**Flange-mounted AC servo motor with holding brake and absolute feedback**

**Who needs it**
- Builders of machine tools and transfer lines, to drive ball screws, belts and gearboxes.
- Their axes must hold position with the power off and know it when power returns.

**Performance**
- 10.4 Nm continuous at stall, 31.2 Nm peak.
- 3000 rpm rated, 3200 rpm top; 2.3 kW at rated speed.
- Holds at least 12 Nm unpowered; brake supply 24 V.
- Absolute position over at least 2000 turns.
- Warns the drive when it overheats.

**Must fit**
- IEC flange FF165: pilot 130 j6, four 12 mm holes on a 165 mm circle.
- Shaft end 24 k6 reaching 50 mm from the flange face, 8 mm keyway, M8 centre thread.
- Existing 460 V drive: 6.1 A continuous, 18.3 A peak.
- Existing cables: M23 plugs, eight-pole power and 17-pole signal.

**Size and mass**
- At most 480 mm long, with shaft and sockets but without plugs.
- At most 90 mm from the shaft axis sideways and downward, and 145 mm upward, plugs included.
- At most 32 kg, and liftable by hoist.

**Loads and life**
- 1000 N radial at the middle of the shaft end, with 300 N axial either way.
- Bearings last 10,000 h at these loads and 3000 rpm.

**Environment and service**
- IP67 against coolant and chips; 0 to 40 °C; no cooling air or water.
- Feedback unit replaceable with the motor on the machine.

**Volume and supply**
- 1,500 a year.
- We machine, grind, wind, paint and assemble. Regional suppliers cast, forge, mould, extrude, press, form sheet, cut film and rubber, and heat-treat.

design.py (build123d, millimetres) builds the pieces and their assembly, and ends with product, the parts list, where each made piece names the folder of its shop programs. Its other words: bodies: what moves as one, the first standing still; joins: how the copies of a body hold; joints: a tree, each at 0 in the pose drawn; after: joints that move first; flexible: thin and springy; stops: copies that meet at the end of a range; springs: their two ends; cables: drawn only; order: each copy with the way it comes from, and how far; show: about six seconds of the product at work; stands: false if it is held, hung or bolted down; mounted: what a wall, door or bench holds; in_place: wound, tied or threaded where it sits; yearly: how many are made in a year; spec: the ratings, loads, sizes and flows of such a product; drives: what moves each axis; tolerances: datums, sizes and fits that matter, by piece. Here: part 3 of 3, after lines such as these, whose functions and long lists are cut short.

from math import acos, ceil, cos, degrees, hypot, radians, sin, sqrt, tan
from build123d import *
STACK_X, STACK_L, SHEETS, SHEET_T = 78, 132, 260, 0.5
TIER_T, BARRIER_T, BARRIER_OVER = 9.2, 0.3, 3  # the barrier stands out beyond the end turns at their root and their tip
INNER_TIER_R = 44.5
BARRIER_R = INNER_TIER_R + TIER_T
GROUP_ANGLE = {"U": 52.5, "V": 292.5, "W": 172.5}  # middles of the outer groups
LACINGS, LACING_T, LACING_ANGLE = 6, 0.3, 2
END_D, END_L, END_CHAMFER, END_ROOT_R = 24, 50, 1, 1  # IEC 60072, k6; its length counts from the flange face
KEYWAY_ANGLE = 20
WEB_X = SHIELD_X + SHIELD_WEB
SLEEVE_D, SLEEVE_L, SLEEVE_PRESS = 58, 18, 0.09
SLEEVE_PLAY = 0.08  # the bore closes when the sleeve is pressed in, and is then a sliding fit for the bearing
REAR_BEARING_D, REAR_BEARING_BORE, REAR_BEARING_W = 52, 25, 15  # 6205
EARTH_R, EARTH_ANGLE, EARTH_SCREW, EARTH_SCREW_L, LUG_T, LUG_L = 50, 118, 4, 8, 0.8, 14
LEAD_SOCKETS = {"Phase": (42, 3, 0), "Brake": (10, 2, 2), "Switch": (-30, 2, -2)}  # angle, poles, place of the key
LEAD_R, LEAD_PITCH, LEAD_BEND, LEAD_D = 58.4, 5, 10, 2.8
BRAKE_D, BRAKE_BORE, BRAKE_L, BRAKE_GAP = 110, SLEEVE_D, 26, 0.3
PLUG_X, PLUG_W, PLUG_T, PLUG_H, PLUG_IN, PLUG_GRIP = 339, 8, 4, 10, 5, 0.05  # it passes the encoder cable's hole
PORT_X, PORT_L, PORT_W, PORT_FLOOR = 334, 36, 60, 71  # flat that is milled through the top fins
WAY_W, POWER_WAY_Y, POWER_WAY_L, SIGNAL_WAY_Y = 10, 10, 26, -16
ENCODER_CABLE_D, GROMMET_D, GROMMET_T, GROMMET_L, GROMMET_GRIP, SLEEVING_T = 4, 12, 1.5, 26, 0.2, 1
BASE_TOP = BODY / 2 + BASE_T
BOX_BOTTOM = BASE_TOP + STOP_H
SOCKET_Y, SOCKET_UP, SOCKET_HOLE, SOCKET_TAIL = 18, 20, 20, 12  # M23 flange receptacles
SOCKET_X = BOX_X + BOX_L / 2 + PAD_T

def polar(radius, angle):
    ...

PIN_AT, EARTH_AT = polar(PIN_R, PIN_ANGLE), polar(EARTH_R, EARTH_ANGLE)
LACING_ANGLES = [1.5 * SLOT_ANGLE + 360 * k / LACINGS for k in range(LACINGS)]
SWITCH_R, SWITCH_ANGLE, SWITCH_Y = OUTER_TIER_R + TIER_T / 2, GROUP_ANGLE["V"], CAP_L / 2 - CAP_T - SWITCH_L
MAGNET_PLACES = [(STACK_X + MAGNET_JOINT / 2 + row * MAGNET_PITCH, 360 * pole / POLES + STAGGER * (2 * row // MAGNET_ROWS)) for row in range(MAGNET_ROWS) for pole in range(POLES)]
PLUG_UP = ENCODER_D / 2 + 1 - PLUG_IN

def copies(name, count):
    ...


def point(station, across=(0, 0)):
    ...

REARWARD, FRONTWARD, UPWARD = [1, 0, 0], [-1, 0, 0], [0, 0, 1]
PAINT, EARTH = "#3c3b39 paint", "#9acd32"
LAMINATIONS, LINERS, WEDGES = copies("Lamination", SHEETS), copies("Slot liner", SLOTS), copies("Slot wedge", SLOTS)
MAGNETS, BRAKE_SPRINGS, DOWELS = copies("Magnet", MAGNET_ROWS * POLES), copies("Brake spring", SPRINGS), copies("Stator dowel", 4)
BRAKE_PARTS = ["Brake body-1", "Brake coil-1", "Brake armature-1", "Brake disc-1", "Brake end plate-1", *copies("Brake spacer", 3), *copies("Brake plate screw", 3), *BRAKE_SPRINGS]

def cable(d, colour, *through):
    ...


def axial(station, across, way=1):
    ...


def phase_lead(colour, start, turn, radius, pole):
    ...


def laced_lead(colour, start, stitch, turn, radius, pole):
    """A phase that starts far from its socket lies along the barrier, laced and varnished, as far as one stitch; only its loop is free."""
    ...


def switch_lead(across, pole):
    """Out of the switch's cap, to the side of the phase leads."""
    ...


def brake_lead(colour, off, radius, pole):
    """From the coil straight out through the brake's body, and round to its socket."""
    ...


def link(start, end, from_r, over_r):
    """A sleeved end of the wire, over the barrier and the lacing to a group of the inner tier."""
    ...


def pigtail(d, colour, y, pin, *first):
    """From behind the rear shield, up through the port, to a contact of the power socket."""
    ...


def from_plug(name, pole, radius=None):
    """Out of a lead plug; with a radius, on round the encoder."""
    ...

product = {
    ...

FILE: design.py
    # Supply, from the drive in its cabinet, which also holds the fuses, the current limit and the stop circuit:
    #   three phases, 460 V, 6.1 A (18.3 A peak): power socket, leads U, V, W of 1.5 mm2, phase plug and socket, outer groups, links, inner groups, star point
    #   protective earth: power socket with its shell, one green and yellow lead, ring lug on the bare rear shield; the shield is clamped on the
    #     housing's bare end face, and ribbed washers in bare counterbores bond rear housing, base and box through their screws
    #   brake, 24 V 1 A, from the drive's brake relay: power socket, red and blue leads, brake plug and socket, brake coil
    #   thermal switch, 24 V input of the drive: power socket, two double-insulated white leads, switch plug and socket
    #   encoder, 7 to 12 V 80 mA, with sine, cosine and data pairs: feedback socket, shielded cable, keyed plug
    "cables": [
        phase_lead("black", GROUP_ANGLE["U"] - 38, 65, 63.5, 0),
        laced_lead("brown", GROUP_ANGLE["V"] - 38, LACING_ANGLES[1], 15, 57, 1),
        phase_lead("grey", GROUP_ANGLE["W"] - 38, 160, 57.5, 2),
        *[link(angle + 38, angle + 142, SWITCH_R, BARRIER_R - 1) for angle in GROUP_ANGLE.values()],
        *[link(GROUP_ANGLE["U"] + 218 + side, GROUP_ANGLE["U"] + 218, INNER_TIER_R + TIER_T / 2, INNER_TIER_R + 2) for side in (120, -120)],  # star point
        switch_lead(-1.5, 0),
        switch_lead(1.5, 1),
        brake_lead("red", 1, 60.5, 0),
        brake_lead("blue", -1, 60.5, 1),
        pigtail(LEAD_D, "black", 19.4, 7, *from_plug("Phase", 0)),
        pigtail(LEAD_D, "brown", 16, 5, *from_plug("Phase", 1)),
        pigtail(LEAD_D, "grey", 12.6, 1, *from_plug("Phase", 2)),
        pigtail(1.6, "red", 9.7, 6, *from_plug("Brake", 1, 49)),
        pigtail(1.6, "blue", 7.9, 2, *from_plug("Brake", 0, 47)),
        pigtail(2, "white", 5.8, 3, *from_plug("Switch", 1, 44.5)),
        pigtail(2, "white", 3.6, 4, *from_plug("Switch", 0, 42)),
        pigtail(LEAD_D, EARTH, 0.8, 0, ["frame", point(WEB_X + 2, (EARTH_AT[0] + LUG_L, EARTH_AT[1])), [0, 1, 0]], axial(PORT_X - 14, (0.8, EARTH_AT[1] + 2))),
        cable(ENCODER_CABLE_D, "green", ["frame", point(PLUG_X, (0, PLUG_UP + PLUG_H)), UPWARD],
              *[["frame", point(PORT_X, (SIGNAL_WAY_Y, up)), UPWARD] for up in (BASE_TOP - GROMMET_L, BASE_TOP)], axial(SOCKET_X - SOCKET_TAIL, (-SOCKET_Y, BOX_BOTTOM + SOCKET_UP))),
    ],
    "order": [
        {"put": ["Housing-1"]},
        {"group": "stator", "steps": [
            {"put": LAMINATIONS[:1]},
            *[{"put": [sheet], "from": REARWARD, "travel": 4 * SHEET_T} for sheet in LAMINATIONS[1:]],
            {"put": LINERS, "from": REARWARD, "travel": 145},
            {"put": WEDGES, "from": REARWARD, "travel": 145},  # the inserter drives each in with its coil
            *[{"put": [group], "in_place": "wound"} for group in copies("Outer winding", 3)],
            {"put": ["Phase barrier-1"], "from": FRONTWARD, "travel": 30},
            {"put": ["Phase barrier-2"], "from": REARWARD, "travel": 30},
            *[{"put": [group], "in_place": "wound"} for group in copies("Inner winding", 3)],
            {"group": "switch", "steps": [{"put": ["Switch cap-1"]}, {"put": ["Thermal switch-1"], "from": [0, *polar(1, SWITCH_ANGLE - 90)], "travel": 25}]},
            {"put": ["@switch"], "from": REARWARD, "travel": 10},
            {"put": copies("Lacing", 2 * LACINGS), "in_place": "tied"},  # at the rear over the lead of phase V; the stator is then varnished
        ]},
        {"put": ["@stator"], "from": FRONTWARD, "travel": 400},  # leads first, into the housing at 140 C; a fixture turns the keyways to the dowel holes
        {"put": DOWELS[:2], "from": UPWARD, "travel": 20},
        {"put": DOWELS[2:], "from": [0, 0, -1], "travel": 20},
        {"group": "rotor", "steps": [
            {"put": ["Shaft-1"]},
            {"put": ["Rotor core-1"], "from": REARWARD, "travel": 255},
            {"put": ["Balance ring-1"], "from": FRONTWARD, "travel": 135},
            *[{"put": [magnet], "from": [0, *polar(1, angle)], "travel": 25} for magnet, (_, angle) in zip(MAGNETS, MAGNET_PLACES)],
            {"put": ["Balance ring-2"], "from": REARWARD, "travel": 120},
            {"put": ["Rotor band-1"], "in_place": "wound"},  # the rotor is then magnetised and balanced
            {"put": ["Brake key-1"], "from": [0, *polar(1, 90 + KEYWAY_ANGLE)], "travel": 40},
            {"put": ["Brake hub-1"], "from": REARWARD, "travel": 80},
            {"put": ["Circlip-2"], "from": REARWARD, "travel": 60},
            {"put": ["Bearing retainer-1"], "from": FRONTWARD, "travel": 100},
            {"put": ["Front bearing inner ring-1", "Front bearing outer ring-1"], "from": FRONTWARD, "travel": 80},
            {"put": ["Circlip-1"], "from": FRONTWARD, "travel": 65},
            {"put": ["Front shield-1"], "from": FRONTWARD, "travel": 110},
            {"put": copies("Sealing ring", 4), "from": FRONTWARD, "travel": 20},
            {"put": copies("Retainer screw", 4), "from": FRONTWARD, "travel": 45},
            {"put": ["Front O-ring-1"], "from": REARWARD, "travel": 270},
        ]},
        {"put": ["@rotor"], "from": FRONTWARD, "travel": 280},  # on a guide that holds it against the magnets' pull
        {"put": copies("Front screw", 4), "from": FRONTWARD, "travel": 70},
        {"put": ["Rear bearing inner ring-1", "Rear bearing outer ring-1"], "from": REARWARD, "travel": 30},
        {"put": ["Spring pin-1"], "from": REARWARD, "travel": 15},
        {"group": "rear", "steps": [
            {"put": ["Rear shield-1"]},
            {"put": ["Bearing sleeve-1", "O-ring-1"], "from": FRONTWARD, "travel": 25},
            {"put": ["Wave spring-1"], "from": FRONTWARD, "travel": 25},
            {"put": ["O-ring-2"], "from": REARWARD, "travel": 20},
            {"put": BRAKE_PARTS, "from": FRONTWARD, "travel": 15},
            {"put": copies("Brake screw", 3), "from": REARWARD, "travel": 30},
            {"put": [f"{name} socket-1" for name in LEAD_SOCKETS], "from": FRONTWARD, "travel": 60},  # with the shield held just behind the housing
        ]},
        {"put": ["@rear"], "from": REARWARD, "travel": 70},  # the sleeve is on the bearing before the disc meets its hub
        {"put": ["Rear housing-1"], "from": REARWARD, "travel": 35},
        {"put": copies("Rear lock washer", 4), "from": REARWARD, "travel": 20},
        {"put": copies("Rear screw", 4), "from": REARWARD, "travel": 85},
        {"put": ["Base gasket-1"], "from": UPWARD, "travel": 15},
        {"put": ["Box base-1"], "from": UPWARD, "travel": 15},
        {"put": copies("Lock washer", 4), "from": UPWARD, "travel": 15},
        {"put": copies("Base screw", 4), "from": UPWARD, "travel": 30},
        {"put": ["Cable grommet-1", "Port sleeving-1"], "from": UPWARD, "travel": 30},
        {"put": ["Box gasket-1"], "from": UPWARD, "travel": 10},
        {"group": "box", "steps": [
            {"put": ["Connector box-1"]},
            {"put": ["Power socket-1", "Feedback socket-1"], "from": REARWARD, "travel": 15},  # each comes with its leads and plugs, which go through the hole first
            {"put": copies("Socket screw", 8), "from": REARWARD, "travel": 30},
        ]},
        {"put": ["@box"], "from": UPWARD, "travel": 15},  # its plugs and the earth lug drop through the port
        {"put": copies("Lock washer", 8)[4:], "from": UPWARD, "travel": 15},
        {"put": copies("Box screw", 4), "from": UPWARD, "travel": 50},
        *[{"put": [part], "from": REARWARD, "travel": 60} for part in ("Earth lug-1", "Lock washer-9", "Earth screw-1")],
        {"put": [f"{name} plug-1" for name in LEAD_SOCKETS], "from": REARWARD, "travel": 60},
        {"group": "encoder", "steps": [
            {"put": ["Encoder case-1", "Encoder board-1", "Encoder shaft-1"]},
            {"put": ["Encoder tether-1"], "from": FRONTWARD, "travel": 30},
            {"put": ["Tether screw-1"], "from": UPWARD, "travel": 15},
            {"put": ["Tether screw-2"], "from": [0, 0, -1], "travel": 15},
        ]},
        {"put": ["@encoder"], "from": REARWARD, "travel": 60},
        {"put": ["Encoder screw-1"], "from": REARWARD, "travel": 70},
        {"put": ["Tether screw-3", "Tether screw-4"], "from": REARWARD, "travel": 60},
        {"put": ["Encoder plug-1"], "path": [[0, 0, 12], [25, 0, 0]]},
        {"group": "cover", "steps": [{"put": ["Rear cover-1"]}, {"put": ["O-ring-3"], "from": FRONTWARD, "travel": 10}]},
        {"put": ["@cover"], "from": REARWARD, "travel": 15},
        {"put": copies("Cover screw", 4), "from": REARWARD, "travel": 20},
        {"put": ["Shaft seal-1"], "from": FRONTWARD, "travel": 60},  # over a fitting sleeve that covers keyway and shoulder
        {"put": ["Lifting bar-1"], "from": UPWARD, "travel": 15},
        {"put": copies("Bar screw", 2), "from": UPWARD, "travel": 40},
        {"put": ["Lifting eye-1"], "from": UPWARD, "travel": 20},
        {"put": ["Rating plate-1"], "from": [0, 1, 0], "travel": 10},
        {"put": copies("Drive rivet", 4), "from": [0, 1, 0], "travel": 10},
    ],
    "show": [
        {"move": {"brake": BRAKE_GAP}, "seconds": 0.5},
        {"move": {"shaft": 1080}, "seconds": 2.5},
        {"move": {"shaft": 720}, "seconds": 1},
        {"move": {"shaft": 0}, "seconds": 1.5},
        {"move": {"brake": 0}, "seconds": 0.5},
    ],
    "tolerances": {  # these three diameters set the rear bearing's sliding fit, and the sleeve's grip when it is hot
        "Bearing sleeve": {"features": [{"at": [(REAR_BEARING_D + SLEEVE_PLAY) / 2, 0, SLEEVE_L / 2], "size": "JS6"},
                                        {"at": [(SLEEVE_D + SLEEVE_PRESS) / 2, 0, SLEEVE_L / 2], "size": "js6"}]},
        "Rear shield": {"features": [{"at": [SLEEVE_D / 2, 0, SLEEVE_L / 2], "size": "JS6"}]},
    },
    "stands": False,
    "mounted": ["Front shield-1"],
    "spec": {
        "grams": 25700,
        "volts": 460, "watts": 2300, "ip": 67,
        "mates": [["Front shield-1", "PCD 165"], ["Shaft-1", "M8"]],
        "loads": [{"on": "Shaft-1", "newtons": 1000, "way": [0, 0, -1], "at": point(-END_L / 2)},
                  {"on": "Shaft-1", "newtons": 300, "way": REARWARD, "at": point(-END_L)},
                  {"joint": "shaft", "newton_metres": 31.2}],
    },
}
